Hi, the rehab clinics we talk to want stroke and spinal patients walking over the floor again. Today that ties up two or three therapists who hold the patient up and move the legs by hand. I'd like us to build a leg exoskeleton for gait training, carried on a wheeled lifting frame, that one therapist can run. Reckon with 100 a year.

Patients are 1.55 to 1.85 m tall, up to 400 mm across the hips and up to 100 kg. If their legs give way, the machine has to hold all of that, so take 1,000 N. While they walk it should take up to 40 kg off their feet and still let the body rise and fall by 40 mm. Steps are slow, one full stride in three seconds: hips from 25° forward to 15° back, knees bending to 60°, and the toes mustn't catch. They tire quickly, so they need to sit down without leaving the machine, hips and knees at 90°. They also want something to hold on to, and in a stumble one hand may get the whole body weight.

It stays indoors but moves between rooms, through doors 1.2 m wide and 2.0 m high, and it should weigh less than 125 kg. It runs on 24 V and should last three hours on a charge at 100 W average. There must be an emergency stop. If the power goes, nobody may drop, and the therapist must be able to get the patient down by hand. Our app runs on a 10-inch tablet, 244 x 172 x 8 mm, which has to ride along where the person pushing can read it.

## Design

**What the brief asks of the structure**

Three cases size most of it: 1,000 N hanging in the harness with the lift fully up, a leg swung forward at 25°, and a patient hanging on one handrail.

**1. One column behind the patient**
- An overhead gantry needs a sling above a 1.85 m patient, so it won't pass a 2.0 m door. Two side columns stand where the therapist reaches the legs.
- I use one rear column, an arm forward from it, and a base that is open in front.
- The patient's weight acts 571 mm ahead of the column's face and the front axle lies at 648 mm, so it stays 77 mm inside the wheelbase.
- The front casters are rigid, to keep a straight line; the rear ones swivel and brake. The frame can't be pushed sideways.

**2. A base that resists twist**
- With the machine's own weight shared evenly, the front wheels carry about 1,470 N, or 75 kg each.
- Each 80 x 60 x 2 mm rail then sees 735 N x 0.65 m / 10.9 cm³ = 44 N/mm².
- A patient hanging on the straight part of one grip puts about 140 kg on a single front caster, too much for a 100 kg one. The front casters therefore have steel forks and carry 200 kg each. The rail above sees 1,390 N x 0.65 m / 10.9 cm³ = 83 N/mm².
- The column's moment reaches the rails as torsion. Two flat tubes, welded together along both edges, close one box 140 mm wide and 95 mm high.

**3. A lift that can't run down**
- The load is 1,000 N of patient and about 500 N of arm, back unit and legs.
- A self-locking 20 x 4 trapezoidal screw is tempting. At 30% efficiency the 1.27 N m motor, through its 16:30 belt, would lift only 2.38 N m x 2π x 0.3 / 4 mm = 1,120 N.
- A 20 x 5 ball screw gives about 2,600 N, but it runs back. A double brake therefore sits on the screw itself, beyond the belt. The load needs 1,500 N x 5 mm / 2π = 1.2 N m, and either half holds 2.5 N m.
- A 10 mm hexagon above the brake takes a hand crank, with the brake's release beside it.
- The spine is a 120 x 40 x 4 mm S355 tube. With the lift up, its lowest window lies below the carriage and sees the whole moment, counted from the screw that carries the weight: (1,000 N x 0.60 m + 500 N x 0.5 m) / 7.7 cm³ = 110 N/mm².
- Travel is 565 mm. The blocks span 238 mm, so 810 mm rails just suffice.

**4. Springs for weight relief**
- Relief by motor alone would have to follow every step. Two springs between nut and carriage do it passively, at 6.2 N/mm together over 50 mm each way, from about 470 to 1,090 N.
- The lift's height sets the relief, and a laser distance sensor reads the carriage's height.

**5. Four equal leg drives**
- At 25° the hip of a 1.85 m patient holds a 16 kg leg and about 8 kg of machine: (16 x 0.40 + 8 x 0.44) x 9.81 x sin 25° = 41 N m, briefly in each step.
- A knee that swings 60° in 0.6 s peaks near 157°/s.
- A 0.42 N m motor, a 25:30 belt and a 100:1 strain wave set give 50 N m, or 40 N m after losses, with 70 N m peak and 170°/s.
- In line, motor and reducer would bring the cover within 2 mm of the side rail at the widest hip setting. Side by side, the cover clears the rail by 22 mm.
- Two 4 mm dowels carry the peak from housing to link: 70 N m / 84 mm = 833 N each, 66 N/mm² in shear.
- Standing up would take roughly 400 N x 0.22 m = 88 N m per knee, so the lift does that work.
- An absolute sensor on each driven joint checks the motor's encoder. If they disagree, as after a jumped belt, the gait stops.

**6. A sprung ankle**
- A third drive of some 2 kg, 825 mm below the hip, would cost the hip about 7 N m. Two polyurethane rods and a rocker hold the toes up instead, with 20° each way. Screws behind the rods set the rest angle.

**7. Fitting the patient**
- Thighs set from 375 to 495 mm and shanks from 340 to 460 mm. A 25 mm 7075 tube slides in a slotted guide, and a cam lever clamps it.
- Each hip moves out 40 mm on two rails 55 mm apart, which take 70 N m as a couple of 1,270 N. The M12 screw locks itself.
- The harness bolts metal to metal, through spacers, to two ribs of the back frame. At their lower M8 holes the ribs see about 150 N/mm², against some 275 for 6061-T6, without help from the back plate.

**8. Seat and handrails**
- The seat hangs stowed before the column and swings up 90° under the patient. Its load presses the bow on two stops with 1,000 N x 175 / 125 mm = 1,400 N.
- The handrails swing out 67°. Hips bent beyond a step need that room.
- The whole weight on a handrail's free end bends and twists its 28 mm S355 tube. A 2.5 mm wall would reach about 360 N/mm², which is yield, so the wall is 5 mm. It sees 1,000 N x 0.337 m / 1.79 cm³ = 188 N/mm² in bending and 1,000 N x 0.297 m / 3.57 cm³ = 83 N/mm² in torsion, together about 237.
- The handrail's 20 mm pin sees at most 1,000 N x 0.486 m / 0.78 cm³ = 620 N/mm². It is 42CrMo4, quenched and tempered to a yield of 750.

**9. Power, cables and stop**
- The back unit's 24 V, 16 Ah pack holds 384 Wh. The lift has its own 7 Ah battery, so a flat leg pack never strands a patient.
- The stop button has two contacts: one drops the legs' relay, the other opens the lift's stop loop.
- Leg cables carry power and CAN in corrugated conduit, gripped at both ends of each free loop. Two more cables hang from arm to column with slack for the lift.

**Making, at 100 a year**
- Base, spine, carriage, arm and handrails: sawn, laser-cut, bent and turned steel, welded and powder coated. Seats for rails and blocks are milled after welding, because welding pulls them out of line.
- Column shell and seat pan: folded 5052 sheet.
- Link frames, joint brackets, hip arms and slides: milled 7075.
- Drive covers: one PC-ABS moulding serves all four drives, so one mould makes 400 a year. It needs 1° of draft, and 4° where the mould shuts at openings.
- Pack and top shells: moulded too, at only 100 each.
- Pelvis shell, tablet cradle and cable blocks: sintered PA12, without tools.
- Bought: casters, profile rails, ball screw, brake, motors, reducers, bearings, encoders, batteries, load cells and buckles.

**Assembly and service**
1. Weld and coat the base; fit casters and battery tray.
2. Bolt on spine and rails, then lift drive, carriage, top block and brake.
3. Wire the lift, close the column and fit the seat.
4. Fit arm, pelvis bridge, hip slides and back unit.
5. Build the four drives on the bench, tension their belts, and hang thighs, shanks and feet.
6. Lay the cables, close the covers, then add harness and handrails. Zero the encoders against the stops.

A hatch behind the seat opens on the lift's belt. The column front has slots open at the bottom, so it comes off with the arm in place.

**Check against the brief**
- Stature: met for average body proportions, which need thighs of 380 to 453 mm and shanks of 381 to 455 mm. Only 5 mm is left at the shortest thigh and the longest shank, so the spread among patients has to be checked before release.
- Hips 400 mm: met, 450 mm between the hip arms at their widest.
- 1,000 N held: met by calculation at spine, ribs and casters; welds and webbing to be tested.
- 40 kg relief with 40 mm of bob: met by calculation, with 29 mm of float left downward. The relief varies by about 13 kg either way, and at 58 kg the float is used up. To be tested.
- Step angles: met, with hips from 30° back to 120° forward and knees to 120°. Pace: not shown, as the knee's 157°/s, against 170°/s, rests on an assumed 0.6 s swing. Its peak has to be worked out from recorded steps. Torque in motion and toe clearance to be tested.
- Sitting: met for the angles, with the handrails out. The legs must be forward before the seat swings up. At the lower switch the hip axis is 86 mm above the cushion, and a 1.55 m patient's feet hang about 90 mm off the floor. That calls for a footrest, which isn't in the model yet.
- Whole weight on one handrail: met by calculation with the handrails shut, with about 170 N/mm² at mid-grip, 237 at the free end and 150 in the spine, all in S355, and about 140 kg on one 200 kg caster. The free end lies 0.21 m ahead of the front axle: 210 N m, against about 500 N m from the machine's own weight. Swung out, it also lies 0.21 m outside the wheels; caster, side tube and tipping have yet to be worked out for that. Welds to be tested.
- Doors: met, about 1,025 mm with both caster pedals turned out and handrails shut, and 1,790 mm high with lift and float up.
- Under 125 kg: met. The budget was 98 kg; the pieces add up to about 115 kg.
- Three hours: met, 300 Wh of 384 Wh, if the 100 W average holds.
- Stop and power loss: met for the lift, missed for the legs. The leg joints have no brakes and go slack, so the harness must hold the patient. With 40 kg of relief the body first sinks through the rest of the float, up to about 50 mm; with little relief it sinks through nearly all 100 mm. The servo boards must short the leg motors' windings whenever their power is cut, so that hips and knees give way slowly. How slowly, and how hard this stops a leg in mid-swing, has to be tested, and the legs will be stiffer to move by hand. Still to be worked out are a switch on each board that closes without power, and a resistance that slows a sinking body but keeps a leg stopped in mid-swing under the reducer's 70 N m.
- Tablet: met, on the column's rear, facing the push loops, in a 244.8 x 8.5 mm slot, 1.40 to 1.56 m above the floor.
- One therapist: not shown. Strapping a patient in, and pushing some 215 kg with the patient aboard, have to be tried by one person.
- 100 a year: the processes suit it; the two shell moulds are the hardest to justify. Not costed.

The model that follows doesn't yet have the leg motors that brake without power. They hold up its release: no patient should walk in the machine before they are built in.

design.py (build123d, millimetres) builds the pieces and their assembly, and ends with product, the parts list, where each made piece names the folder of its shop programs. Its other words: bodies: what moves as one, the first standing still; joins: how the copies of a body hold; joints: a tree, each at 0 in the pose drawn; stops: copies that meet at the end of a range; couples: gears, screws, belts and cables; rolls: how it runs on the floor; springs: their two ends; order: each copy with the way it comes from, and how far; show: about six seconds of the product at work; along: threaded on before the wire is fixed; carries: the load of its use; yearly: how many are made in a year; spec: the ratings, loads, sizes and flows of such a product; drives: what moves each axis; tools: tool points with their payload; harnesses: wires and cables with their ends, holds and runs, cut to length; tolerances: datums, sizes and fits that matter, by piece. Part 1 of 6:

FILE: design.py
"""Lower limb rehabilitation exoskeleton on a wheeled lifting frame.

Sizes count x to the patient's left, y backward and z up, from the floor under the column's front face;
the whole robot is then given a quarter turn, so that it walks toward -x.
A leg link has its own axes: x down the link from its joint, y across it, z outward from its inner face.
"""
import math
from bisect import bisect
from contextlib import contextmanager
from functools import cache, wraps
from itertools import accumulate

from build123d import *


# ---- Pose
ARM_TOP = 940  # height of the carriage arm; sets the lift
HIP_SPREAD = 0  # each hip, outward from its narrowest setting
THIGH, SHANK = 405, 420
HIP_FLEXION, KNEE_FLEXION, ANKLE_LIFT = {1: 11, -1: 18}, {1: 50, -1: 18}, {1: 11, -1: 0}  # 1 left, -1 right

# ---- Ranges
LIFT_DOWN, LIFT_UP, FLOAT, WIDTH_TRAVEL = 345, 220, 50, 40
HIP_BACK, HIP_FORWARD, KNEE_BEND, ANKLE_SWING = 30, 120, 120, 20
THIGH_MIN, SHANK_MIN, LENGTH_TRAVEL = 375, 340, 120
SEAT_SWING, LEVER_SWING = 90, 181.5

# ---- Stock sheet and plate
GA16, GA14, GA13, GA11, GA10 = 1.52, 1.9, 2.28, 3.04, 3.42
PL5, PL6, PL8, PL10, PL13, PL16 = 4.76, 6.35, 7.94, 9.53, 12.7, 15.88

# ---- Holes for standard parts
SEAT_16, SEAT_28 = 15.99, 27.99  # pressed-in bearings, M7
CLINCH_HOLE, GLAND_HOLE, RIVET_NUT_HEAD = 4.2, 12.3, 0.5

# ---- Mouldings
DRAFT, SHUT_OFF = 1, 4  # on walls, and on edges where the mould's halves shut on each other
SLOPE, SHUT_SLOPE = (math.tan(math.radians(a)) for a in (DRAFT, SHUT_OFF))

# ---- Base
RAIL_X, RAIL_W, RAIL_H, RAIL_WALL, TUBE_R = 385, 80, 60, 2, 4
RAIL_FRONT, RAIL_REAR, DECK = -708, 324, 235
RAIL_UNDER = DECK - RAIL_H
BEAM_Y, BEAM_W = 69, 140
UNDER_H, UNDER_HALF, UNDER_WALL = 35, 418, 1.5
BEAM_UNDER = RAIL_UNDER - UNDER_H
WHEEL_D, FRONT_AXLE, REAR_STEM, TRAIL = 125, -648, 279, 38
CASTER_TOP = RAIL_UNDER - PL8
CASTER_BOLTS, CASTER_SHANK, CASTER_PAD_W = (46, 66), 20, 68
POST_Y, POST_W, POST_D, POST_FOOT = -396, 40, 80, 61
POST_X = RAIL_X + RAIL_W / 2 - POST_W / 2
POST_PIN_Y, POST_SCREWS_Z = 50, (12, 50)
TRAY_HALF, TRAY_Y, TRAY_FLOOR, TRAY_SCREW_X, TRAY_SCREW_Z = 132, BEAM_W / 2 + RIVET_NUT_HEAD + 0.03, 95, 110, 151
LIFT_BATTERY, BATTERY_SCREW_X, BATTERY_SCREW_Z = (170, 80, 38), 30, 108
BATTERY_WAY, LINER_D = (-50, 45), 25  # where the lift battery's lead comes up through the beams
TRAY_T, LIFT_SWITCH_AT = GA14, (TRAY_HALF, 30, 119)
BEAM_WINDOWS = [(s * x - 56, s * x + 56, -56, 56) for s in (1, -1) for x in (146, 274)]  # in the two walls that lie on each other
CRANK_AT, CRANK_R, CRANK_ARM_Z, CRANK_CLIPS, CRANK_CLIP_H = (190, 16), 80, 130, (24, 56), 12  # under the beam

# ---- Seat
SEAT_PIVOT_Z, SEAT_STOP_R, SEAT_HUB_R = 101, 26, 41
PIVOT_STUB = 31
SEAT_LATCH_R, SEAT_LATCH_ANGLE, SEAT_LATCH_STROKE = 29, -45, 7
PIVOT_PAD_X = POST_X - POST_W / 2 - PIVOT_STUB - PL13  # the pad's inner face
FRICTION_T, SHOULDER_L = 1.5, 16
SEAT_HUB_X = PIVOT_PAD_X - FRICTION_T  # the hub's outer face
BOW_W, BOW_H, BOW_WALL, BOW_Y, BOW_Z, BOW_BEND = 25, 50, 2, -62, 85, 62
BOW_X = SEAT_HUB_X + BOW_WALL - BOW_W / 2
BOW_START = POST_Y + 50
PAN_HALF, PAN_TOP, PAN_DEPTH, PAN_LIP, PAN_LIP_HALF, PAN_RELIEF = 175, 398, 38, 32, 164, 8
PAN_SPAN = (BOW_H / 2 + 1, PAN_TOP - BOW_Z)
PAN_BOLTS = [(35, 48), (35, 118)]  # y and z from the bow's middle
CUSHION_SCREWS_Z, BOW_SCREWS = (65, 245), [(x, z) for x in (-200, 200) for z in (-14, 14)]
PULL_X, PULL_SPAN = 225, 112
PULL_SCREWS_X = [s * PULL_X + k * PULL_SPAN / 2 for s in (1, -1) for k in (1, -1)]

# ---- Column
COLUMN_W, COLUMN_TOP, CAP_H, CAP_PLUG, CAP_CHAMFER = 166, 1500, 8, 30, 2
SPINE_W, SPINE_FACE, SPINE_BACK, SPINE_WALL, SPINE_TOP = 120, 94, 134, 4, 1460
SPINE_WINDOWS = [(-26, 26, z, z + 95) for z in (860, 975, 1090, 1205)]
SPINE_BEVEL, BACKING_H = 5.5, 20  # the rear wall's weld: 45 degrees, with a root gap of 1.5
COLUMN_D = SPINE_BACK + GA13
FOOT_TOP = DECK + 2 * PL16
FOOT_BOLTS = [(s * x, y) for s in (1, -1) for x, y in ((22, 81), (62, 81), (49, 20), (67, 20))]
SHELL_SCREWS_Y, SHELL_SCREW_Z = (50, 115), DECK + 1.5 * PL16
SHELL_FOOT, SHELL_STAYS = DECK + 3.5, [(-22, 1445), (22, 1445)]  # clear of the deck plate's weld; screws into the spine
FRONT_SCREW_X, FRONT_SCREWS_Z, CAP_SCREW_Z = 69, (385, 560, 1170), 1472
HATCH_TOP, HATCH_SCREWS_Z = 370, (280, 355)  # behind the stowed seat
SLOT_X, SLOT_W, SLOT_TOP = 40, 8, 1270
LOOP_D, LOOP_WALL, LOOP_Y, LOOP_Z, LOOP_BEND = 32, 2, 72, (557, 1428), 64
LOOP_STUB, LOOP_OUT, LOOP_BACK, LOOP_DROP = 117, 255, 142, 88
TABLET, TABLET_FOOT, TABLET_LEAN = (244, 8, 172), (182, 1396), 13
VESA, VESA_Z = 75, 1440  # VESA 75 x 75, M4
SUPPLY_AT = (15, 1345)
CUP_AT, CUP_LEAN = (50, 800), 50
PENDANT_AT, PENDANT_FOOT, COIL_TURNS, COIL_PITCH = (100, 1290), -135, 36, 5.5
CUP_SCREWS, HOOK_SCREWS = [(23, -30), (47, -30)], [(-17, 0), (17, 0)]
GLAND_SPOTS = {"pendant": (110, 900), "link": (110, 660)}  # y and z on the column's left side
CLIP_SPOTS = [(66, 690), (66, 820), (66, 1056), (42, 1225)]  # x and z on its rear

# ---- Lift
GUIDE_X, GUIDE_Z, GUIDE_LENGTH, GUIDE_PITCH = 42, 437, 810, 60  # size 20 profile rail
BLOCK_H, BLOCK_BOLTS = 30, (32, 36)
SKIM = 0.5  # milled off the seats of rails and blocks after welding
GUIDE_Y = SPINE_FACE + SKIM
SCREW_Y, LIFT_MOTOR_AT, LIFT_MOTOR_H = 29, (48, 59), 100
PILLARS, PILLAR_H, BELT_TAKE_UP = [(-31, 14), (31, 14), (-2, 70)], 32, (-1, 2)
DRIVE_Z, DRIVE_T, MOTOR_SHELF = FOOT_TOP + PILLAR_H, 20, 8
LIFT_TEETH, LIFT_BELT_PITCH, LIFT_LEAD = (16, 30), 5, 5
CARRIAGE_HALF, CARRIAGE_H, CARRIAGE_BLOCKS, CARRIAGE_NOTCH = 64, 377, (40, 200), 45
CARRIAGE_Z, CARRIAGE_Y = ARM_TOP - 155, GUIDE_Y - BLOCK_H + SKIM
BLADE_H, BLADE_TIP = 150, -98
# The float's two springs give 6.2 N/mm and 470 to 1090 N: arm and legs, and up to 58 kg of the patient. The lift's height sets the relief
SPRING_X, SPRING_D, SPRING_WIRE, SPRING_COILS, SPRING_FITTED, SPRING_FREE, FLOAT_BUFFER_H = 42, 40, 4, 18, 150, 275, 6
NUT_PLATE_T, BUFFER_H, END_BLOCK_T = 15, 20, 20
NUT_PLATE_Z = CARRIAGE_Z + CARRIAGE_H - PL10 - SPRING_FITTED - NUT_PLATE_T
TOP_BLOCK_Z = CARRIAGE_Z + CARRIAGE_H + LIFT_UP + BUFFER_H
LOW_BLOCK_Z = CARRIAGE_Z + CARRIAGE_NOTCH - LIFT_DOWN - BUFFER_H - END_BLOCK_T
LOW_BLOCK_HALF, LOW_BLOCK_NOSE, LOW_BOLT_X = 15, 46, 9.5
END_BOLT_X, BUFFER_AT, SENSOR_AT, SENSOR_L = 33, (10, 59), (-13, 61), 30
SWITCH_L, SWITCH_EARS, SWITCH_LEAD_Y = 20, 11, 78
SWITCHES_Z = (LOW_BLOCK_Z + END_BLOCK_T + BUFFER_H + 12, TOP_BLOCK_Z - BUFFER_H - 12)  # each trips 12 mm before its buffer
BRAKE_D, BRAKE_H, BRAKE_CIRCLE, CRANK_HEX, CRANK_HOLE, RELEASE_R = 50, 52, 41, 10, 20, 48
CAP_HOLES_Y = (SCREW_Y, SCREW_Y + RELEASE_R)  # the release points to the rear: the float rods rise on both sides of the brake
CONTROLLER_AT, CONTROLLER_EARS = (-28, 378), 52

# ---- Arm and handrails; heights count from the arm's top
ARM_W, ARM_H, ARM_WALL, ARM_R, ARM_REAR, ARM_FRONT = 124, 160, 2, 6, -4, -347
ROOT_BAR_H, ROOT_CHAMFER, ROOT_SIDE_BOLTS, ROOT_TOP_BOLTS = 24, 1.5, (-37, -67), (-22, -52, -82)
SIDE_TUBE_D, SIDE_TUBE_Y, SIDE_TUBE_Z, SIDE_TUBE_KNEE, SIDE_TUBE_BEND, SIDE_COLLAR_D = 38, -128, -55, 128, 95, 56
PIVOT_AT, PIVOT_D, PIVOT_PIN = (355, -470), 46, 20
PIVOT_FOOT, PIVOT_SPLIT, PIVOT_TOP, SOCKET_FLOOR = -88, -24, 28, 12.5
HANDRAIL_D, HANDRAIL_Z, HANDRAIL_REACH, HANDRAIL_TIP, HANDRAIL_BEND, GRIP_D = 28, 2, 378, (297, 385, 120), 70, 36
STOP_PIN_L, STOP_PIN_H, LOCK_DEPTH, KNOB_LIFT, PIN_HEAD_Z = 12, 4, 7, 8, 24
LOCK_SPRING_Z, LOCK_SPRING_D, LOCK_SPRING_WIRE, LOCK_SPRING_COILS, LOCK_SPRING_FITTED, LOCK_SPRING_FREE = -10, 7.5, 0.8, 12, 24, 32
SOCKET_AT, ARM_PLUG_AT, ARM_PLUG_D = (-34, -130), (-300, -132), 25
ARM_GLANDS, ARM_WAY_Y = [(20, -130), (20, -172)], -316

# ---- Pelvis; heights count from the arm's top
BRIDGE_T, BRIDGE_HALF, BRIDGE_Z = PL13, 150, (10, 154)
BRIDGE_FACE = ARM_FRONT - BRIDGE_T
DOCK_HALF, DOCK_H, DOCK_T, DOCK_CHEEK = 70, 82, 16, -295
DOCK_BOLTS = [(x, z) for x in (-40, 40) for z in (-16, -66)]
DOCK_SLOT, DOCK_SET_SCREWS = (4, 10, -68, -20), [(17, -75), (48, -75)]
DOCK_DOWELS = [(-40, -41), (40, -41)]
WIDTH_RAILS_Z, WIDTH_BLOCK_X, WIDTH_RAIL_LENGTH = (20, 75), 78, 300  # two rails take a leg's moment as a couple
WIDTH_BLOCK_H, WIDTH_BLOCK_BOLTS = 28, (26, 26)  # size 15 profile rail
WIDTH_SCREW_Y, WIDTH_SCREW_Z, WIDTH_BEARINGS, WIDTH_BEARING_T = -333, 44, (31, 126), 12
WIDTH_NUT_X, WIDTH_NUT_W, WIDTH_TONGUE = 62, 20, (40, 55)
HANDWHEEL_D, HANDWHEEL_X, SHAFT_FLANGE_T, SHAFT_FLANGE_CIRCLE = 80, 228, 3, 32
HIP_SLIDE_T, HIP_ARM_X, HIP_ARM_W, HIP_ARM_Z, HIP_ARM_TIP, HIP_ARM_CHAMFER = 16, 185, 40, (46, 94, 108), -632, 2.5
HIP_SLIDE_Y, HIP_ARM_LEDGE = BRIDGE_FACE - WIDTH_BLOCK_H, 6
HIP_Y, HIP_DROP, LINK_X = -595, 32, 210
HIP_BOLTS = [(-24, 90), (0, 90), (24, 90), (12, 110), (-12, 110)]  # along y, and above the hip axis

# ---- Back unit; y counts from the back plate's rear face, heights from the arm's top
BACK_Y, BACK_T, BACK_FOOT, BACK_TOP, BACK_HALF = BRIDGE_FACE - PL16, PL6, 96, 574, 120
BACK_BOLTS = [(x, z) for x in (-45, -15, 15, 45) for z in (107, 143)]
RIB_X, RIB_W, RIB_TOP = 81, 24, 390
RIB_SCREWS = [(s * RIB_X, z) for s in (1, -1) for z in (115, 140, 205, 320, 378)]
SHELL_WALL, TOP_SHELL_T = 2.5, 14
SHELL_FILLET = SHELL_WALL / 2  # inside corners
PACK_ROWS = [(82, 112, 44, 100), (125, 121, 52, 112), (300, 124, 56, 121), (350, 124, 54, 119), (372, 123, 48, 100), (408, 122, 70, 17)]  # z, half width in front and behind, depth
PELVIS_ROWS = [(2, 160, 138, 89), (68, 160, 138, 89), (128, 156, 84, 80), (156, 128, 76, 42)]
PACK_SEAM = [(-20, 383.5), (30, 380), (105, 310), (140, 307.5)]
SHELL_BOSSES = {"pelvis": [(112, 142)], "pack": [(111, 200), (111, 335)], "top": [(109, 394), (70, 520)]}
STOP_BUTTON_AT, LIGHT_X, LIGHT_Y, LIGHT_Z = (96, 378), 68, (80, 115), (140, 292)
POWER_SWITCH_AT = (-128, 70, PELVIS_ROWS[0][0])  # under the pelvis shell
LATCH_Z, LATCH_SCREWS, RECESS_HALF, RECESS_TOP = (42, 128), (60, 119), 17, 134
HANDLE_X, HANDLE_Z, HANDLE_GRIP, HANDLE_NOTCH = 150, (166, 362), (205, 305), (10, 17, 8)
HANDLE_SCREWS = [(s * 106, z) for s in (1, -1) for z in HANDLE_Z]
BATTERY, BATTERY_Z, BATTERY_EARS = (136, 76, 90), 205, (2 * RIB_X, 40)
MAIN_BOARD, MAIN_BOARD_Z, MAIN_BOARD_HOLES, STANDOFF = (130, 90), 310, (120, 80), 10
MAIN_SOCKETS = {"J1": (0, -36), "J2": (-46, -35), "J3": (-26, -35), "J4": (-14, 36), "J5": (20, -36), "J6": (37, -36), "J7": (49, -36), "J8": (19, -25.5)}

# ---- Harness; y counts from the back plate's rear face, heights from the arm's top
PAD_T, WEBBING = 20, 2
BELT_Z, BELT_HALF, BELT_FRONT, BELT_T, BELT_R, BELT_REAR_R, WING_T = (112, 295), 160, -292, 5, 80, 60, 3
STRAP_W, STRAP_T, STRAP_SLOT_X, STRAP_SLOT_Z, STRAP_X, STERNUM_Z = 44, 4, 42, 556, 88, 392
BELT_SCREWS_Z, BELT_SPACER_D, EYELET_D, LUMBAR_LAYERS = (165, 255), 20, 32, 3
BELT_SCREWS = [(s * RIB_X, z) for s in (1, -1) for z in BELT_SCREWS_Z]
BELT_PLATE_T, HANGER_Z, HANGER_SLOT, HANGER_CHAMFER = PL6, (94, 108), 4.5, 2  # the bars that the leg loops hang on
CROTCH_Z, CROTCH_R, LEG_LOOP_X, LEG_LOOP_W, LEG_PAD_T, LEG_BUCKLE_Z = -115, 80, 28, 38, 5, 20
BUCKLE_SLOT, BUCKLE_BAR, STRAP_LAP, SEAM_L = 11, 4, 0.2, 60  # a buckle's slots from its middle, and its bars' diameter; a doubled strap's gap and seam

# ---- Leg drive
FRAME_T, HEAD_R, COVER_END, FRAME_END = 14, 52, 270, 288
LINK_EDGE = [(22, 52), (112, 41), (COVER_END, 35)]  # x and half width
COVER_ROWS = [(0, 52, 66, 3), (22, 51.5, 66, 3), (67, 46.5, 65, 3), (100, 42.5, 62, 3.2), (112, 41.5, 55, 3.4), (126, 40.5, 44, 3.6), (COVER_END, 35, 44, 3.6)]  # x, half width, height, fullness
COVER_WALL, COVER_FACET, COVER_GATE = 2.5, 59, (10, 50.8, 0)
POST_NOTCH, CABLE_NOTCH, NOTCH_PLAY = (24.5, 38.5, 19), (9.2, 20.3, 7), 0.3  # half width at the rim, height, corner radius
OUTPUT_BEARING, BEARING_Z = (45, 70, 10), 2
BRACKET_T, NECK_HALF, BRACKET_CIRCLE, PINCH_Z = 12, 18, 36, 53
HOUSING_CIRCLE, FLEX_CIRCLE, SPLINE_CIRCLE = 84, 24, 62  # size 20 strain wave component set
FLEX_BOLTS, SPLINE_BOLTS = 8, 12
HOUSING_DOWELS, DOWEL_D, DOWEL_DEPTH = (160, 330), 4, 7  # angles on the bolt circle; they carry the joint's torque
SPLINE_D, SPLINE_Z, CAP_T, INPUT_BEARINGS = 70, (35.5, 43), 5, (47.5, 53.5)
MOTOR_X, STATOR_D, STACK_Z, MOTOR_BEARINGS, MOTOR_TOP, MOTOR_BOLTS = 81.8, 60, (20, 36), (7, 41), 47, (54, 54)
MOTOR_LEAD_AT, ENCODER_BOLTS = (6, 22.5), 25
MOTOR_TAKE_UP, SHIELD_Z = 2, (12.2, 15.2)  # the motor shifts 1 mm either way to tension its belt
READ_HEAD, READ_HEAD_ANGLE, JOINT_SCALE_W, JOINT_SCALE_T, JOINT_SCALE_ARC = (9, 16, 5), 128, 8, 1.5, 168
LEG_TEETH, LEG_BELT_PITCH, PULLEY_Z = (25, 30), 3, 58.5
STOP_R, STOP_D, STOP_H = 42, 12, 8
SWINGS = {"Thigh": (-HIP_BACK, HIP_FORWARD), "Shank": (0, KNEE_BEND)}
BAY, BAY_HALF, BAY_LEDGE, BAY_FLOOR = (131, 256), 28, 25.5, 5
SERVO_BOARD, SERVO_BOARD_X, SERVO_BOARD_Z, SERVO_BOARD_HOLES = (118, 53), 194, 8, (108, 44)
SERVO_SOCKETS = {"J1": (171, 20.5), "J2": (171, -20.5), "J3": (218, 20.5), "J4": (218, -20.5), "J5": (156, 21.5), "J6": (156, -22), "J7": (233, -21.5)}
SLIDER_D, SLIDER_BORE, SLIDER_Z, GUIDE_D, GUIDE_SPAN = 25, 16, 33, 30, (118, 269)
GUIDE_POSTS, POST_T, POST_BOLT_Y = (123.5, 263.5), 11, 17
SLIDER_END, SOCKET_DEPTH, POINTER_X = 306, 17, 133  # at the shortest setting
COLLAR_X, COLLAR_T, CAM_Y, CAM_SEAT, CAM_R, CAM_THROW = 280, 16, 27.5, 43, 7, 0.5
CLAMP_NUT_Z = 22.5
INLET_X, OUTLET_X, CABLE_Z, CABLE_D = 110, 185, 26, 9.8
CABLE_BLOCK_Y = {INLET_X: 38, OUTLET_X: 34.5}
COVER_NOTCHES = [(x, s) for x in CABLE_BLOCK_Y for s in (1, -1)]
CABLE_RIB_D, CABLE_RIB_W = 8.8, 0.8
COVER_SCREWS = [(x, s * y) for x, y in ((44, 44), (261, 29.5)) for s in (1, -1)]
CELL_X, CELL_SPAN, CELL_BOLTS, CELL_BOLT_Y, CELL_H = 180, 40, (14, 28), 12, 12
CUFFS = {"Thigh": (188, 188, 130, WEBBING), "Shank": (132, 136, 135, 16)}  # across, fore and aft, height, stand-off
CUFF_GAP, CUFF_FLAT, CUFF_SHELL_T, CUFF_PAD_T, CUFF_BOLTS = 21, 40, 4, 5, (20, 20)
CUFF_LIP, CUFF_TAIL = 25, 75  # degrees that the shell reaches past the limb's back, and that the strap's ends are laid back

# ---- Foot
ANKLE_H, FOOT_X, FOOT_HALF, HEEL, BALL, TOE, TOE_RISE = 102, 78, 54, 78, -150, -223, 12
TREAD_T, MIDSOLE_T = 5, 10
SOLE_T = TREAD_T + MIDSOLE_T
FORK_FLOOR, FORK_HALF, ANKLE_SPRING_Y, ANKLE_SPRING_D, ANKLE_SPRING_FITTED = 13, 31, 21.5, 8, 34
STIRRUP_HALF, STIRRUP_T, ROCKER_T, ROCKER_BOLTS = 29, PL10, 15, [(29, -18), (29, 0), (29, 18)]
STIRRUP_Z = -(ROCKER_T + STIRRUP_T) / 2
ROCKER_SHOULDER = (FORK_FLOOR - FORK_HALF * math.sin(math.radians(ANKLE_SWING))) / math.cos(math.radians(ANKLE_SWING))
SOLE_BOLTS, TOE_STRAP_Y, INSTEP_STRAP_Y, FOOT_STRAP_W = (50, 30), -112, -42, 25

# ---- Cables
CORD_D = 5
KNEE_LOOPS = {1: [(-400, 660), (-300, 560), (-400, 470)], -1: [(-470, 640), (-400, 520), (-480, 410)]}  # y and z

# ---- Metric screws: pitch, clearance hole, cap head, key
PITCH = {2.5: 0.45, 3: 0.5, 4: 0.7, 5: 0.8, 6: 1, 8: 1.25, 10: 1.5, 12: 1.75}
CLEAR = {2.5: 2.9, 3: 3.4, 4: 4.5, 5: 5.5, 6: 6.6, 8: 9, 10: 11}
HEAD = {2.5: 4.5, 3: 5.5, 4: 7, 5: 8.5, 6: 10, 8: 13, 10: 16, 12: 18}
KEY = {2.5: 2, 3: 2.5, 4: 3, 5: 4, 6: 5, 8: 6, 10: 8, 12: 10}
SMALL_KEY = {3: 2, 4: 2.5, 5: 3, 6: 4, 8: 5}


# ======================================================================== Features

LEFT, RIGHT, REAR, FORE, UP, DOWN = (1, 0, 0), (-1, 0, 0), (0, 1, 0), (0, -1, 0), (0, 0, 1), (0, 0, -1)
SIDES = {1: "left", -1: "right"}
ADD, CUT, KEEP = Mode.ADD, Mode.SUBTRACT, Mode.INTERSECT
ON_END = (Align.CENTER, Align.CENTER, Align.MIN)
WHITE, GREY, ORANGE = "#eef0f1 paint", "#b4babf paint", "#f0601e anodised aluminium"
BLACK, GRAPHITE, BRIGHT = "#1f2022 anodised aluminium", "#3a3d40 anodised aluminium", "aluminium"
CLOTH, PLASTIC = "black fabric", "black plastic"
S235, S355, AL6061, AL7075, AL5052 = "mild steel S235", "structural steel S355", "aluminium 6061-T6", "aluminium 7075-T6", "aluminium 5052-H32"
PIECES, _threads = {}, []


def piece(name, entry):
    """Lists a piece, with the threads that its function draws."""
    PIECES[name] = entry

    def listed(build):
        @cache
        @wraps(build)
        def make():
            _threads.clear()
            part = build()
            part.label = name
            if _threads:
                entry["threads"] = list(_threads)
            return part
        return make
    return listed


def made(name, material, finish, **more):
    return piece(name, {"folder": name.lower().replace(" ", "_"), "material": material, "finish": finish, **more})


def bought(name, sold_as, finish=None, grams=None, **more):
    return piece(name, {"bought": sold_as, **({"finish": finish} if finish else {}), **({"grams": grams} if grams else {}), **more})


def radial(radius, angle):
    return radius * math.cos(math.radians(angle)), radius * math.sin(math.radians(angle))


def circle(d, count, z, start=0, x=0, y=0):
    """Points on a bolt circle."""
    return [(x + a, y + b, z) for a, b in (radial(d / 2, start + 360 * k / count) for k in range(count))]


def grid(spacing, x=0, y=0):
    """The four corners of a bolt pattern."""
    return [(x + a * spacing[0] / 2, y + b * spacing[1] / 2) for a in (-1, 1) for b in (-1, 1)]


def both(half, axis=0):
    """An outline from its half; the coordinate of that axis changes sign."""
    return half + [tuple(-v if k == axis else v for k, v in enumerate(p)) for p in reversed(half)]


def rounded(corners, radii, closed=False):
    """Lines through the corners, joined by arcs."""
    corners, runs = [Vector(*c) for c in corners], []
    for k, (c, r) in enumerate(zip(corners, radii)):
        if not r or not closed and k in (0, len(corners) - 1):
            runs.append([c])
            continue
        a, b = (corners[k - 1] - c).normalized(), (corners[(k + 1) % len(corners)] - c).normalized()
        half = math.radians(a.get_angle(b)) / 2
        runs.append([c + a * (r / math.tan(half)), c + (a + b).normalized() * (r / math.sin(half) - r), c + b * (r / math.tan(half))])
    edges = []
    for run, following in zip(runs, runs[1:] + runs[:closed]):
        if len(run) == 3:
            edges.append(Edge.make_three_point_arc(*run))
        if (following[0] - run[-1]).length > 1e-6:
            edges.append(Edge.make_line(run[-1], following[0]))
    return Wire(edges)


def outline(points):
    """A sketch face from corners (x, y) or (x, y, radius)."""
    return Face(rounded([p[:2] for p in points], [p[2] if len(p) > 2 else 0 for p in points], True))


def rect(x0, x1, y0, y1, r=0):
    return [(x0, y0, r), (x1, y0, r), (x1, y1, r), (x0, y1, r)]


def strip(middle, t):
    """The outline of bent sheet from its middle line; a corner's third number is its inner radius."""
    sides = ([], [])
    for k, p in enumerate(middle):
        ways = [(Vector(*b[:2]) - Vector(*a[:2])).normalized() for a, b in zip(middle, middle[1:])][max(k - 1, 0):k + 1]
        a, b = ways[0], ways[-1]
        across = Vector(-a.Y - b.Y, a.X + b.X) * (t / 2 / (1 + a.dot(b)))
        for side, sign in zip(sides, (1, -1)):
            radius = p[2] + t * (a.cross(b).Z * sign < 0) if len(p) > 2 else 0
            side.append((p[0] + sign * across.X, p[1] + sign * across.Y, radius))
    return sides[0] + sides[1][::-1]


def prism(axis, points, start, end, mode=ADD, flare=0):
    """Extrudes an outline along an axis, widening by an angle; it is drawn in (y, z), (x, z) or (x, y)."""
    plane, way = {"x": (Plane.YZ.offset(start), LEFT), "y": (Plane.XZ.offset(-start), REAR), "z": (Plane.XY.offset(start), UP)}[axis]
    extrude(plane * outline(points), amount=end - start, dir=way, taper=-flare, mode=mode)


def block(x0, x1, y0, y1, z0, z1, mode=ADD):
    prism("z", rect(x0, x1, y0, y1), z0, z1, mode)


def turned(profile, at=(0, 0, 0), way=UP, mode=ADD):
    """Revolves a profile of (diameter, height) or (diameter, height, radius)."""
    face = Plane(at, z_dir=way).location * (Plane.XZ * outline([(p[0] / 2, *p[1:]) for p in profile]))
    revolve(face, Axis(at, way), mode=mode)


def ring(inside, outside, z0, z1, **where):
    turned([(inside, z0), (outside, z0), (outside, z1), (inside, z1)], **where)


def rods(points, way, d, length, mode=ADD):
    with Locations(*[Plane(p, z_dir=way).location for p in points]):
        Cylinder(d / 2, length, align=ON_END, mode=mode)


def holes(points, way, d, depth):
    rods(points, way, d, depth, CUT)


def sunk(points, way, d, mouth):
    """A 90 degree cone at the mouth of holes."""
    with Locations(*[Plane(p, z_dir=way).location for p in points]):
        Cone(mouth / 2, d / 2, (mouth - d) / 2, align=ON_END, mode=CUT)


def seats(points, way, d, depth, lead=0.5):
    """Reamed or bored seats with a lead-in."""
    holes(points, way, d, depth)
    sunk(points, way, d, d + 2 * lead)


def counterbored(points, way, size, depth, head_depth):
    holes(points, way, CLEAR[size], depth)
    holes(points, way, HEAD[size] + 1, head_depth)


def thread(at, way, d, length, male=False, pitch=None):
    ends = [[round(v, 3) for v in Vector(at) + Vector(way).normalized() * k] for k in (0, length)]
    _threads.append({"male": male, "d": d, "pitch": pitch or PITCH[d], "from": ends[0], "to": ends[1]})


def tapped(points, way, d, depth, blind=False, pitch=None):
    """Tapped holes; a blind one is drilled three pitches deeper."""
    holes(points, way, d, depth)
    if blind:
        holes(points, way, round(d - PITCH[d] + 0.001, 1), depth + 3 * PITCH[d])
    for p in points:
        thread(p, way, d, depth, pitch=pitch)


def pipe(corners, bend, outside, inside=0):
    """Round tube or rod, bent at its corners."""
    path = rounded(corners, [bend] * len(corners))
    start = Plane(corners[0], z_dir=Vector(corners[1]) - Vector(corners[0]))
    sweep(Face(Wire.make_circle(outside / 2, start), [Wire.make_circle(inside / 2, start)] if inside else []), path)


def box_tube(axis, w, h, wall, r, start, end):
    prism(axis, rect(-w / 2, w / 2, -h / 2, h / 2, r), start, end)
    prism(axis, rect(wall - w / 2, w / 2 - wall, wall - h / 2, h / 2 - wall, r - wall), start, end, CUT)


def hexagon(across_flats):
    return [radial(across_flats / math.sqrt(3), 60 * k) for k in range(6)]


def pulley_d(teeth, pitch):
    """Across the tooth tips of an HTD pulley."""
    return teeth * pitch / math.pi - {3: 0.76, 5: 1.14}[pitch]


def toothed(teeth, pitch, z0, z1):
    rods([(0, 0, z0)], UP, pulley_d(teeth, pitch), z1 - z0)
    holes(circle(pulley_d(teeth, pitch) - 0.2 * pitch, teeth, z0, 180 / teeth), UP, 0.6 * pitch, z1 - z0)


def belt(teeth, pitch, span, width):
    """The back of a toothed belt: the large pulley at the origin, the small one along x. Its teeth are left off"""
    for grow, mode in ((0.4 * pitch, ADD), (0, CUT)):
        small, large = (pulley_d(n, pitch) / 2 + grow for n in teeth)
        lean = math.degrees(math.acos((large - small) / span))
        (ax, ay), (bx, by) = radial(large, lean), radial(small, lean)
        edges = [Edge.make_three_point_arc((ax, ay), (-large, 0), (ax, -ay)), Edge.make_line((ax, -ay), (span + bx, -by)),
                 Edge.make_three_point_arc((span + bx, -by), (span + small, 0), (span + bx, by)), Edge.make_line((span + bx, by), (ax, ay))]
        extrude(Face(Wire(edges)), amount=width, dir=UP, mode=mode)


def arch(x, half, height, fullness, below):
    """A cover's section at x: half a superellipse that stands on z = -below, drawn in by the draft."""
    turns = [k * math.pi / 400 for k in range(401)]
    fine = [Vector(x, half * math.copysign(abs(math.cos(t)) ** (2 / fullness), math.cos(t)), (height + below) * (math.sin(t) ** (2 / fullness) if 0 < k < 400 else 0) - below) for k, t in enumerate(turns)]
    lean = SLOPE * (COVER_END - HEAD_R - 2 * x) / (COVER_END + HEAD_R)
    fine = [p + Vector(lean, -SLOPE * p.Y / half) * p.Z for p in fine]
    run = [0, *accumulate((b - a).length for a, b in zip(fine, fine[1:]))]
    spots = [(bisect(run, s := run[-1] * k / 12) - 1, s) for k in range(1, 12)]
    points = [fine[0], *(fine[i] + (fine[i + 1] - fine[i]) * ((s - run[i]) / (run[i + 1] - run[i])) for i, s in spots), fine[-1]]
    curve = Edge.make_spline(points, [Vector(way * lean, -SLOPE, way) * (run[-1] / 12) for way in (1, -1)], parameters=list(range(13)), scale=False)
    return Wire([curve, Edge.make_line(fine[-1], fine[0])])


def moulding(outside, room):
    """A shell: the cavity's shape less the core's."""
    with BuildPart() as p:
        add(outside)
        add(room, mode=CUT)
    return p.part


def insert_boss(at, way, height):
    """Takes a boss for an M3 insert, cored up to the wall, out of a core's shape."""
    turned([(4, 0), (7.6, 0), (7.6 + 1.2 * SLOPE * height, height), (4 - 1.2 * SLOPE * (height - 7), height), (4, 7)], at, way, CUT)


def notch_outline(half, height, r, x=0, foot=-1):
    """An opening in a moulding's rim, with leaning sides."""
    return [(x + a, *rest) for a, *rest in both([(half - SHUT_SLOPE * foot, foot), (half - SHUT_SLOPE * height, height, r)])]


def conduit_grip(at, way, depth, rib):
    """A bore for corrugated conduit, with a rib that lies in one corrugation."""
    a, b = rib - CABLE_RIB_W / 2, rib + CABLE_RIB_W / 2
    turned([(0, 0), (CABLE_D, 0), (CABLE_D, a), (CABLE_RIB_D, a), (CABLE_RIB_D, b), (CABLE_D, b), (CABLE_D, depth), (0, depth)], at, way, CUT)


def even(rows, count):
    """Rows at even steps, on curves that pass through the given ones without overshooting."""
    steps = [math.hypot(b[0] - a[0], max(abs(b[1] - a[1]), abs(b[2] - a[2]))) for a, b in zip(rows, rows[1:])]
    rates = [[(v - u) / h for u, v in zip(a, b)] for a, b, h in zip(rows, rows[1:], steps)]
    slopes = [rates[0], *([2 * p * q / (p + q) if p * q > 0 else 0 for p, q in zip(a, b)] for a, b in zip(rates, rates[1:])), rates[-1]]
    out = []
    for i in range(count):
        s, k = i * sum(steps) / (count - 1), 0
        while k < len(steps) - 1 and s > steps[k]:
            s, k = s - steps[k], k + 1
        t, h = s / steps[k], steps[k]
        out.append([(1 + 2 * t) * (1 - t) ** 2 * a + t * (1 - t) ** 2 * h * p + t * t * (3 - 2 * t) * b + t * t * (t - 1) * h * q for a, b, p, q in zip(rows[k], rows[k + 1], slopes[k], slopes[k + 1])])
    return out


# ======================================================================== Standard parts

SCREWS = {"Cap": "ISO4762", "Button": "ISO7380", "Countersunk": "ISO10642", "Set": "ISO4026"}


@cache
def make_screw(kind, d, length):
    tip = [(0, -length), (0.78 * d, -length), (d, 0.11 * d - length)]
    dome = {3: 5.7, 4: 7.6, 5: 9.5, 6: 10.5, 8: 14}.get(d, 0)
    head, top, key = {
        "Cap": ([(d, 0), (HEAD[d], 0), (HEAD[d], 0.9 * d), (0.9 * HEAD[d], d)], d, KEY[d]),
        "Button": ([(d, 0), (dome, 0), (dome, 0.08 * d), (0.88 * dome, 0.24 * d), (0.48 * dome, 0.55 * d)], 0.55 * d, SMALL_KEY.get(d)),
        "Countersunk": ([(d, -0.62 * d), (2.24 * d, 0)], 0, SMALL_KEY.get(d)),
        "Set": ([(d, 0)], 0, d / 2)}[kind]
    with BuildPart() as p:
        turned([*tip, *head, (0, top)])
        prism("z", hexagon(key), top - 0.45 * d, top, CUT)
    return p.part


@cache
def make_pin(d, length):
    with BuildPart() as p:
        Cylinder(d / 2, length, align=ON_END)
        chamfer(p.edges().filter_by(GeomType.CIRCLE), 0.4)
    return p.part


def plain_ring(inside, outside, height):
    with BuildPart() as p:
        ring(inside, outside, 0, height)
    return p.part


def bearing_ring(inside, outside, height):
    with BuildPart() as p:
        ring(inside, outside, 0, height)
        chamfer(p.edges().filter_by(GeomType.CIRCLE), 0.3)
    return p.part


@bought("Dock dowel", "ISO2338 8x20")
def make_dock_dowel():
    return make_pin(8, 20)


@bought("Housing dowel", "ISO2338 4x12")
def make_housing_dowel():
    return make_pin(DOWEL_D, 12)


@bought("Lever pin", "ISO2338 5x16")
def make_lever_pin():
    return make_pin(5, COLLAR_T)


@bought("Swing stop", "ISO 8734 hardened dowel pin 8x12", "steel", 5)
def make_swing_stop():
    return make_pin(8, STOP_PIN_L)


@bought("Ankle pin", "ISO2338 10x32")
def make_ankle_pin():
    return make_pin(10, 32)


@bought("Spring pin", "ISO 8752 spring pin 6x32", "blackened steel", 4, material="spring steel")
def make_spring_pin():
    return plain_ring(3.6, 6, 32)


@bought("Insert", "INSERT M3x6")
def make_insert():
    with BuildPart() as p:
        ring(3, 4, -6, 0)
    return p.part


def lock_nut(d, across_flats, body, height):
    with BuildPart() as p:
        prism("z", hexagon(across_flats), 0, body)
        turned([(0, body), (0.94 * across_flats, body), (0.8 * across_flats, height), (0, height)])
        holes([(0, 0, 0)], UP, d, height)
    return p.part


@bought("Lock nut M3", "ISO10511 M3")
def make_lock_nut_m3():
    return lock_nut(3, 5.5, 2.4, 4)


@bought("Lock nut M5", "ISO7040 M5")
def make_lock_nut_m5():
    return lock_nut(5, 8, 4.7, 6.2)


@bought("Clinch nut", "CLINCH M3")
def make_clinch_nut():
    with BuildPart() as p:
        turned([(3, -0.9), (CLINCH_HOLE, -0.9), (CLINCH_HOLE, 0), (6.3, 0), (6.3, 1.5), (3, 1.5)])
    return p.part


@bought("Rivet nut", "blind rivet nut M4, small head, 6 x 10", "zinc steel", 1)
def make_rivet_nut():  # once set it bulges behind the wall
    with BuildPart() as p:
        turned([(4, -9.5), (6.02, -9.5), (6.02, 0), (7, 0), (7, RIVET_NUT_HEAD), (4, RIVET_NUT_HEAD)])
        thread((0, 0, RIVET_NUT_HEAD), DOWN, 4, 10)
    return p.part


@bought("Bearing 688 inner", "BEARING 688")
def make_bearing_688_inner():
    return bearing_ring(8, 10.6, 5)


@bought("Bearing 688 outer", "BEARING 688")
def make_bearing_688_outer():
    return bearing_ring(10.7, 16, 5)


@bought("Cable gland", "GLAND M12", PLASTIC)
def make_cable_gland():
    with BuildPart() as p:
        turned([(0, -8), (12, -8), (12, 5.5), (16.7, 5.5), (16.7, 16), (12, 22), (0, 22)])
        prism("z", hexagon(15), 0, 3.5)
        holes([(0, 0, -8)], UP, 5.4, 30)
    return p.part


@bought("Gland nut", "cable gland lock nut M12 x 1.5", PLASTIC, 1)
def make_gland_nut():
    with BuildPart() as p:
        prism("z", hexagon(17), 0, 5)
        tapped([(0, 0, 0)], UP, 12, 5, pitch=1.5)
    return p.part


def profile_rail(length, bolts):
    """Size 20 profile rail along y, standing on z = 0."""
    with BuildPart() as p:
        prism("y", both([(10, 0), (10, 5), (7.5, 7), (7.5, 10), (10, 12), (10, 15.5), (8, 17.5)]), -length / 2, length / 2)
        holes([(0, y, 17.5) for y in bolts], DOWN, 6, 17.5)
        holes([(0, y, 17.5) for y in bolts], DOWN, 9.5, 8.5)
    return p.part


def rail_bolts(length):
    count = (length - 30) // GUIDE_PITCH + 1
    return [(k - (count - 1) / 2) * GUIDE_PITCH for k in range(count)]


@bought("Lift rail", "profile rail HGR20 x 810", "steel", 1790)
def make_lift_rail():
    return profile_rail(GUIDE_LENGTH, rail_bolts(GUIDE_LENGTH))


@bought("Width rail", "profile rail HGR15 x 300", "steel", 435)
def make_width_rail():
    spots = [(0, y, 15) for y in rail_bolts(WIDTH_RAIL_LENGTH)]
    with BuildPart() as p:
        prism("y", both([(7.5, 0), (7.5, 5), (5.5, 6.5), (5.5, 9), (7.5, 10.5), (7.5, 13.5), (6, 15)]), -WIDTH_RAIL_LENGTH / 2, WIDTH_RAIL_LENGTH / 2)
        holes(spots, DOWN, 4.5, 15)
        holes(spots, DOWN, 7.5, 5.3)
    return p.part


@bought("Width block", "profile rail block HGH15CA", "steel", 180)
def make_width_block():
    with BuildPart() as p:
        prism("y", both([(17, WIDTH_BLOCK_H), (17, 4.3), (7.55, 4.3), (7.55, 5.05), (5.55, 6.55), (5.55, 8.95), (7.55, 10.45), (7.55, 13.55), (6.05, 15.05)]), -30.7, 30.7)
        tapped([(x, y, WIDTH_BLOCK_H) for x, y in grid(WIDTH_BLOCK_BOLTS)], DOWN, 4, 5)
    return p.part


@bought("Rail block", "profile rail block HGH20CA", "steel", 300)
def make_rail_block():
    with BuildPart() as p:
        prism("y", both([(22, BLOCK_H), (22, 4.6), (10.05, 4.6), (10.05, 5.05), (7.55, 7.05), (7.55, 9.95), (10.05, 11.95), (10.05, 15.55), (8.05, 17.55)]), -38.75, 38.75)
        tapped([(x, y, BLOCK_H) for x, y in grid(BLOCK_BOLTS)], DOWN, 5, 6)
    return p.part


# ======================================================================== Base

@made("Side rail", S235, WHITE)
def make_side_rail():
    with BuildPart() as p:
        box_tube("y", RAIL_W, RAIL_H, RAIL_WALL, TUBE_R, RAIL_FRONT, RAIL_REAR)
        holes([(x, y, -RAIL_H / 2) for x, y in grid(CASTER_BOLTS, y=FRONT_AXLE)], UP, 8, RAIL_WALL)  # room for screw tips, and vents
        holes([(0, REAR_STEM, -RAIL_H / 2)], UP, CASTER_SHANK + 0.5, RAIL_H)
        holes([(x, y, -RAIL_H / 2) for x, y in grid((RAIL_W - POST_W, 2 * POST_PIN_Y), y=POST_Y)], UP, 8.5, RAIL_WALL)
    return p.part


def end_cap(w, h):
    with BuildPart() as p:
        with BuildSketch():
            RectangleRounded(w, h, TUBE_R)
        extrude(amount=GA16)
    return p.part


@made("Rail cap", S235, WHITE)
def make_rail_cap():
    return end_cap(RAIL_W, RAIL_H)


@made("Beam cap", S235, WHITE)
def make_beam_cap():
    return end_cap(UNDER_H, BEAM_W)


@made("Post cap", S235, WHITE)
def make_post_cap():
    return end_cap(POST_W, POST_D)


@made("Cross beam", S355, WHITE)
def make_cross_beam():
    half = RAIL_X - RAIL_W / 2
    with BuildPart() as p:
        box_tube("x", BEAM_W, RAIL_H, RAIL_WALL, TUBE_R, -half, half)
        holes([(BATTERY_WAY[0], BATTERY_WAY[1] - BEAM_Y, RAIL_H / 2)], DOWN, LINER_D + 1, RAIL_H)
        for window in BEAM_WINDOWS:
            prism("z", rect(*window, 20), -RAIL_H / 2, RAIL_WALL - RAIL_H / 2, CUT)
    return p.part


@made("Under beam", S235, WHITE)
def make_under_beam():  # welded to the cross beam along both edges, it closes one box with it
    with BuildPart() as p:
        box_tube("x", BEAM_W, UNDER_H, UNDER_WALL, TUBE_R, -UNDER_HALF, UNDER_HALF)
        holes([(BATTERY_WAY[0], BATTERY_WAY[1] - BEAM_Y, UNDER_H / 2)], DOWN, LINER_D, UNDER_H)
        for window in BEAM_WINDOWS:
            prism("z", rect(*window, 20), UNDER_H / 2 - UNDER_WALL, UNDER_H / 2, CUT)
        for s in SIDES:
            holes([(x, s * BEAM_W / 2, TRAY_SCREW_Z - BEAM_UNDER - UNDER_H / 2) for x in (-TRAY_SCREW_X, TRAY_SCREW_X)], (0, -s, 0), 6, UNDER_WALL)
    return p.part


@bought("Cable liner", "PVC conduit 25 x 1.8, 95 long", "#8c8f92 plastic", 17, material="PVC")
def make_cable_liner():  # keeps the battery lead off the beams' edges
    return plain_ring(LINER_D - 3.6, LINER_D - 0.1, DECK - BEAM_UNDER)


@made("Deck plate", S235, WHITE)
def make_deck_plate():
    with BuildPart() as p:
        prism("z", rect(-79, 79, 5, 133, 8), 0, PL16)
        prism("z", both([(36, 18, 6), (36, 34, 6), (66, 34, 8), (66, 66, 8)]), 0, PL16, CUT)
        prism("z", rect(-66, 66, 92, 122, 8), 0, PL16, CUT)
        tapped([(x, y, PL16) for x, y in FOOT_BOLTS], DOWN, 10, PL16)
    return p.part


@made("Front caster pad", S235, WHITE)
def make_front_caster_pad():
    with BuildPart() as p:
        with BuildSketch():
            RectangleRounded(CASTER_PAD_W, 90, 6)
            RectangleRounded(28, 74, 8, mode=CUT)
        extrude(amount=PL8)
        tapped([(x, y, 0) for x, y in grid(CASTER_BOLTS)], UP, 6, PL8)
        for s in SIDES:  # the base hangs by these for coating, and set screws then shut them
            tapped([(s * CASTER_PAD_W / 2, 0, PL8 / 2)], (-s, 0, 0), 4, 6, True)
    return p.part


@made("Rear caster pad", S235, WHITE)
def make_rear_caster_pad():  # its shank is welded into both walls of the rail, and dressed flush on top
    with BuildPart() as p:
        turned([(0, 0), (40, 0), (40, PL13), (CASTER_SHANK, PL13), (CASTER_SHANK, PL13 + RAIL_H - 0.5), (CASTER_SHANK - 1, PL13 + RAIL_H), (0, PL13 + RAIL_H)])
        tapped([(0, 0, 0)], UP, 12, 18, True)  # for a caster's M12 stem
    return p.part


@made("Seat post", S235, WHITE)
def make_seat_post():
    with BuildPart() as p:
        box_tube("z", POST_W, POST_D, RAIL_WALL, TUBE_R, 0, RAIL_UNDER - PL5 - POST_FOOT)
        for k in SIDES:  # vents, shut by screws after coating
            tapped([(0, k * POST_D / 2, z) for z in POST_SCREWS_Z], (0, -k, 0), 3, RAIL_WALL)
    return p.part


@made("Post flange", S235, WHITE)
def make_post_flange():  # its screws' tips locate it in the rail for welding
    with BuildPart() as p:
        with BuildSketch():
            RectangleRounded(POST_W, 2 * POST_PIN_Y + 18, 6)
            RectangleRounded(POST_W - 14, POST_D - 10, 5, mode=CUT)
        extrude(amount=PL5)
        tapped([(0, k * POST_PIN_Y, 0) for k in SIDES], UP, 8, PL5)
    return p.part


@made("Pivot stub", S235, WHITE)
def make_pivot_stub():
    with BuildPart() as p:
        box_tube("x", RAIL_W, RAIL_H, RAIL_WALL, TUBE_R, -PIVOT_STUB / 2, PIVOT_STUB / 2)
    return p.part


@made("Pivot pad", S235, WHITE)
def make_pivot_pad():
    with BuildPart() as p:
        prism("x", rect(-RAIL_W / 2, RAIL_W / 2, -RAIL_H / 2, RAIL_H / 2, TUBE_R), -PL13 / 2, PL13 / 2)
        tapped([(PL13 / 2, 0, 0)], RIGHT, 12, PL13)
        tapped([(PL13 / 2, -SEAT_STOP_R, 0)], RIGHT, 8, PL13)
        holes([(PL13 / 2, *radial(SEAT_LATCH_R, SEAT_LATCH_ANGLE + a)) for a in (0, SEAT_SWING)], RIGHT, 8, PL13)  # for the latch
    return p.part


@made("Seat stop", S235, WHITE)
def make_seat_stop():  # on the rail's inner face: the raised bow bears on it, 125 mm from its pivot
    reach = RAIL_X - RAIL_W / 2 - BOW_X + BOW_W / 2
    with BuildPart() as p:
        prism("z", [(0, 0), (-reach, 0, 3), (-reach, -14, 8), (-4, -60, 3), (0, -60)], -PL10 / 2, PL10 / 2)
    return p.part

FIXED_CASTER, TWIN_CASTER = "rigid caster 125 mm with steel fork, 200 kg", "twin-wheel swivel caster 125 mm with total brake, M12 stem, 100 kg"
AXLE_TO_PLATE, AXLE_TO_STEM = CASTER_TOP - WHEEL_D / 2, RAIL_UNDER - PL13 - WHEEL_D / 2


@bought("Front caster fork", FIXED_CASTER, "zinc steel", 440)
def make_front_caster_fork():  # pressed from 3 mm sheet
    with BuildPart() as p:
        prism("x", both([(13, -13, 12), (27, AXLE_TO_PLATE - 4)]), -20, 20)
        block(-17, 17, -40, 40, -20, AXLE_TO_PLATE - 7, CUT)
        prism("z", rect(-31, 31, -42, 42, 7), AXLE_TO_PLATE - 4, AXLE_TO_PLATE)
        rods([(-25, 0, 0)], LEFT, 12, 50)
        holes([(x, y, AXLE_TO_PLATE) for x, y in grid(CASTER_BOLTS)], DOWN, 7, 4)
    return p.part


@bought("Front wheel", FIXED_CASTER, "#a9a9ad plastic", 240)
def make_front_wheel():
    with BuildPart() as p:
        turned(both([(12.1, 16.8), (30, 16.8), (36, 14), (96, 12), (102, 14)], 1), way=LEFT)
    return p.part


@bought("Front tyre", FIXED_CASTER, "#45484e plastic", 130)
def make_front_tyre():
    with BuildPart() as p:
        turned(both([(102, 15), (WHEEL_D, 15, 9)], 1), way=LEFT)
    return p.part


@bought("Rear caster stem", TWIN_CASTER, "zinc steel", 110)
def make_rear_caster_stem():
    with BuildPart() as p:
        turned([(0, 15), (12, 15), (12, -6), (20, -6), (20, -36), (26, -36), (26, -42), (0, -42)])
        prism("z", hexagon(24), -6, 0)
        thread((0, 0, 0), UP, 12, 15, male=True)
    return p.part


@bought("Rear caster body", TWIN_CASTER, "#dcdfdc plastic", 330)
def make_rear_caster_body():
    axle = -AXLE_TO_STEM
    with BuildPart() as p:
        turned([(0, -6.1), (54, -6.1, 3), (54, -44), (35, -50), (35, axle - 10), (0, axle - 10)])
        rods([(-18, TRAIL, axle)], LEFT, 112, 36)
        holes([(-18, TRAIL, axle)], LEFT, 12.1, 36)
        prism("x", [(TRAIL + 45, axle + 26), (TRAIL + 88, axle + 24, 2), (TRAIL + 88, axle + 16, 2), (TRAIL + 50, axle + 6)], -17, 17)  # brake pedal
        turned([(0, -6), (20.1, -6), (20.1, -35.9), (26.2, -35.9), (26.2, -42.05), (0, -42.05)], mode=CUT)
    return p.part


@bought("Rear wheel", TWIN_CASTER, "#dcdfdc plastic", 200)
def make_rear_wheel():
    with BuildPart() as p:
        turned(both([(12, 18.2), (104, 18.2), (104, 40), (60, 43), (0, 43)], 1), way=LEFT)
    return p.part


@bought("Rear tyre", TWIN_CASTER, "#45484e plastic", 80)
def make_rear_tyre():
    with BuildPart() as p:
        turned([(104, 20), (WHEEL_D, 20, 6), (WHEEL_D, 40, 6), (104, 40)], way=LEFT)
    return p.part


@made("Battery tray", AL5052, WHITE)
def make_battery_tray():
    t, r = TRAY_T, 2
    y, x, low = TRAY_Y + t / 2, TRAY_HALF - t / 2, TRAY_FLOOR + t / 2
    with BuildPart() as p:
        prism("x", strip(both([(y, TRAY_SCREW_Z + 7), (y, low, r)]), t), t + r - TRAY_HALF + 1, TRAY_HALF - t - r - 1)
        prism("y", strip(both([(x, BEAM_UNDER - 0.5), (x, low, r)]), t), r + 1 - BEAM_W / 2, BEAM_W / 2 - r - 1)
        holes([(s * TRAY_SCREW_X, y + t, TRAY_SCREW_Z) for s in SIDES], FORE, 5, 2 * (y + t))
        holes([(s * BATTERY_SCREW_X, y + t, BATTERY_SCREW_Z) for s in SIDES], FORE, CLEAR[5], 2 * t)
        holes([Vector(LIFT_SWITCH_AT) - Vector(0, BEAM_Y)], RIGHT, 16.3, t)
    return p.part


@bought("Lift battery", "lithium battery pack 24 V 7 Ah with protection board, on-off input, fuse and thermistor", "#2a4f9a plastic", 950)
def make_lift_battery():
    w, d, h = LIFT_BATTERY
    with BuildPart() as p:
        prism("x", rect(-d, 0, 0, h, 4), -w / 2, w / 2)
        tapped([(s * BATTERY_SCREW_X, 0, BATTERY_SCREW_Z - TRAY_FLOOR - TRAY_T) for s in SIDES], FORE, 5, 10)
    return p.part


@bought("Hand crank", "crank handle 80 mm with 130 mm tubular shank and 10 mm hexagon socket", "zinc steel", 130)
def make_hand_crank():  # winds the lift without power, its arm passing over the hand on the brakes' release
    with BuildPart() as p:
        turned([(0, 0), (16, 0), (16, CRANK_ARM_Z + 8), (14, CRANK_ARM_Z + 8), (14, 20), (0, 20)])
        rods([(-9, 0, CRANK_ARM_Z)], LEFT, 10, CRANK_R + 9)
        turned([(0, -8), (18, -8, 3), (18, 66, 6), (0, 66)], (CRANK_R, 0, CRANK_ARM_Z))
        prism("z", hexagon(CRANK_HEX + 0.15), 0, 18, CUT)
    return p.part


@bought("Crank clip", "self-adhesive tool clip 10 mm", "white plastic", 3, material="PA6")
def make_crank_clip():
    with BuildPart() as p:
        prism("z", rect(-13, 13, -13, 13, 3), 0, 2)
        prism("x", both([(3, 2), (3, 6), (6.4, 8.5, 4), (6.4, CRANK_CLIP_H + 6)]), -6, 6)
        holes([(-6, 0, CRANK_CLIP_H)], LEFT, 10, 12)
        prism("x", both([(4.5, CRANK_CLIP_H), (4.5, CRANK_CLIP_H + 3), (5.4, CRANK_CLIP_H + 6)]), -6, 6, CUT)
    return p.part


@bought("Storage bin", "polypropylene storage bin 250 x 220 x 150", "#f1eef0 plastic", 380, material="PP")
def make_storage_bin():
    with BuildPart() as p:
        for wall, mode in ((0, ADD), (2, CUT)):
            loft([Pos(0, 0, z) * outline(rect(wall - x, x - wall, wall - y, y - wall, 30 - wall)) for x, y, z in ((118, 98, wall), (125, 110, 150))], ruled=True, mode=mode)
        prism("x", rect(-38, 38, 102, 124, 8), -130, 130, CUT)
    return p.part


# ======================================================================== Seat

BOW_PATH = both([(BOW_X, BOW_START - BOW_Y), (BOW_X, 0)])


@made("Seat bow", S235, WHITE)
def make_seat_bow():
    with BuildPart() as p:
        with BuildSketch(Plane((*BOW_PATH[0], 0), x_dir=LEFT, z_dir=REAR)):
            RectangleRounded(BOW_W, BOW_H, TUBE_R)
            RectangleRounded(BOW_W - 2 * BOW_WALL, BOW_H - 2 * BOW_WALL, TUBE_R - BOW_WALL, mode=CUT)
        sweep(path=rounded(BOW_PATH, [BOW_BEND] * len(BOW_PATH)))
        holes([(x, 0, BOW_H / 2) for x in PULL_SCREWS_X], DOWN, CLEAR[5], BOW_WALL)
        holes([(x, 0, -BOW_H / 2) for x in PULL_SCREWS_X], UP, 10, BOW_WALL)  # for the screws' heads
        tapped([(x, -BOW_W / 2, z) for x, z in BOW_SCREWS], REAR, 4, BOW_WALL)  # vents, shut by screws after coating
    return p.part


@made("Seat hub", S355, WHITE)
def make_seat_hub():
    low, high = (BOW_Z - SEAT_PIVOT_Z + k * (BOW_H / 2 - TUBE_R) for k in (-1, 1))  # its tongue enters the bow
    with BuildPart() as p:
        with BuildSketch(Plane.YZ):
            Circle(SEAT_HUB_R)
            add(outline([(0, low), (95, low, 5), (95, high, 5), (0, high)]))
            Circle(8.1, mode=CUT)
            add(outline(rect(58, 85, low + 10, high - 10, 8)), mode=CUT)
            with BuildLine(mode=Mode.PRIVATE):
                track = CenterArc((0, 0), SEAT_STOP_R, 180 - SEAT_SWING - 4, SEAT_SWING + 3.6)
            SlotArc(track, 10.4, mode=CUT)  # its end carries the stowed seat
        extrude(amount=PL10 / 2, both=True)
        tapped([(PL10 / 2, *radial(SEAT_LATCH_R, SEAT_LATCH_ANGLE))], RIGHT, 12, PL10, pitch=1.5)
    return p.part


def shoulder_screw(d, size, length, head, high):
    with BuildPart() as p:
        turned([(0, -length), (size, -length), (size, 0), (d, 0), (d, SHOULDER_L), (head, SHOULDER_L), (head, SHOULDER_L + high, 0.6), (0, SHOULDER_L + high)])
        prism("z", hexagon(d / 2), SHOULDER_L + 0.45 * high, SHOULDER_L + high, CUT)
        thread((0, 0, 0), DOWN, size, length, male=True)
    return p.part


@bought("Shoulder screw", "ISO 7379 shoulder screw 10 x 16, M8", "blackened steel", 22)
def make_shoulder_screw():
    return shoulder_screw(10, 8, 11, 16, 7)


@bought("Pivot screw", "ISO 7379 shoulder screw 16 x 16, M12", "blackened steel", 75)
def make_pivot_screw():
    return shoulder_screw(16, 12, 18, 24, 11)


INDEX_PLUNGER = "spring index plunger M12 x 1.5 with pull knob, pin 7 mm"


@bought("Seat latch", INDEX_PLUNGER, "zinc steel", 14)
def make_seat_latch():
    with BuildPart() as p:
        prism("z", hexagon(14), 0, 8)
        rods([(0, 0, 0)], DOWN, 12, PL10)
        holes([(0, 0, -PL10)], UP, 7.04, PL10 - 1 + SEAT_LATCH_STROKE)
        holes([(0, 0, 0)], UP, 4.1, 8)
        thread((0, 0, 0), DOWN, 12, PL10, male=True, pitch=1.5)
    return p.part


@bought("Seat latch pin", INDEX_PLUNGER, PLASTIC, 10)
def make_seat_latch_pin():
    tip = -PL10 - SEAT_LATCH_STROKE
    with BuildPart() as p:
        turned([(0, tip), (5.6, tip), (7, tip + 0.7), (7, -1), (4, -1), (4, 8), (13, 8), (13, 13), (21, 15), (21, 19, 2), (0, 19)])
    return p.part


@bought("Friction washer", "friction lining washer 16.5 x 40 x 1.5", "#5a4636 plastic", 3)
def make_friction_washer():
    return plain_ring(16.5, 40, FRICTION_T)
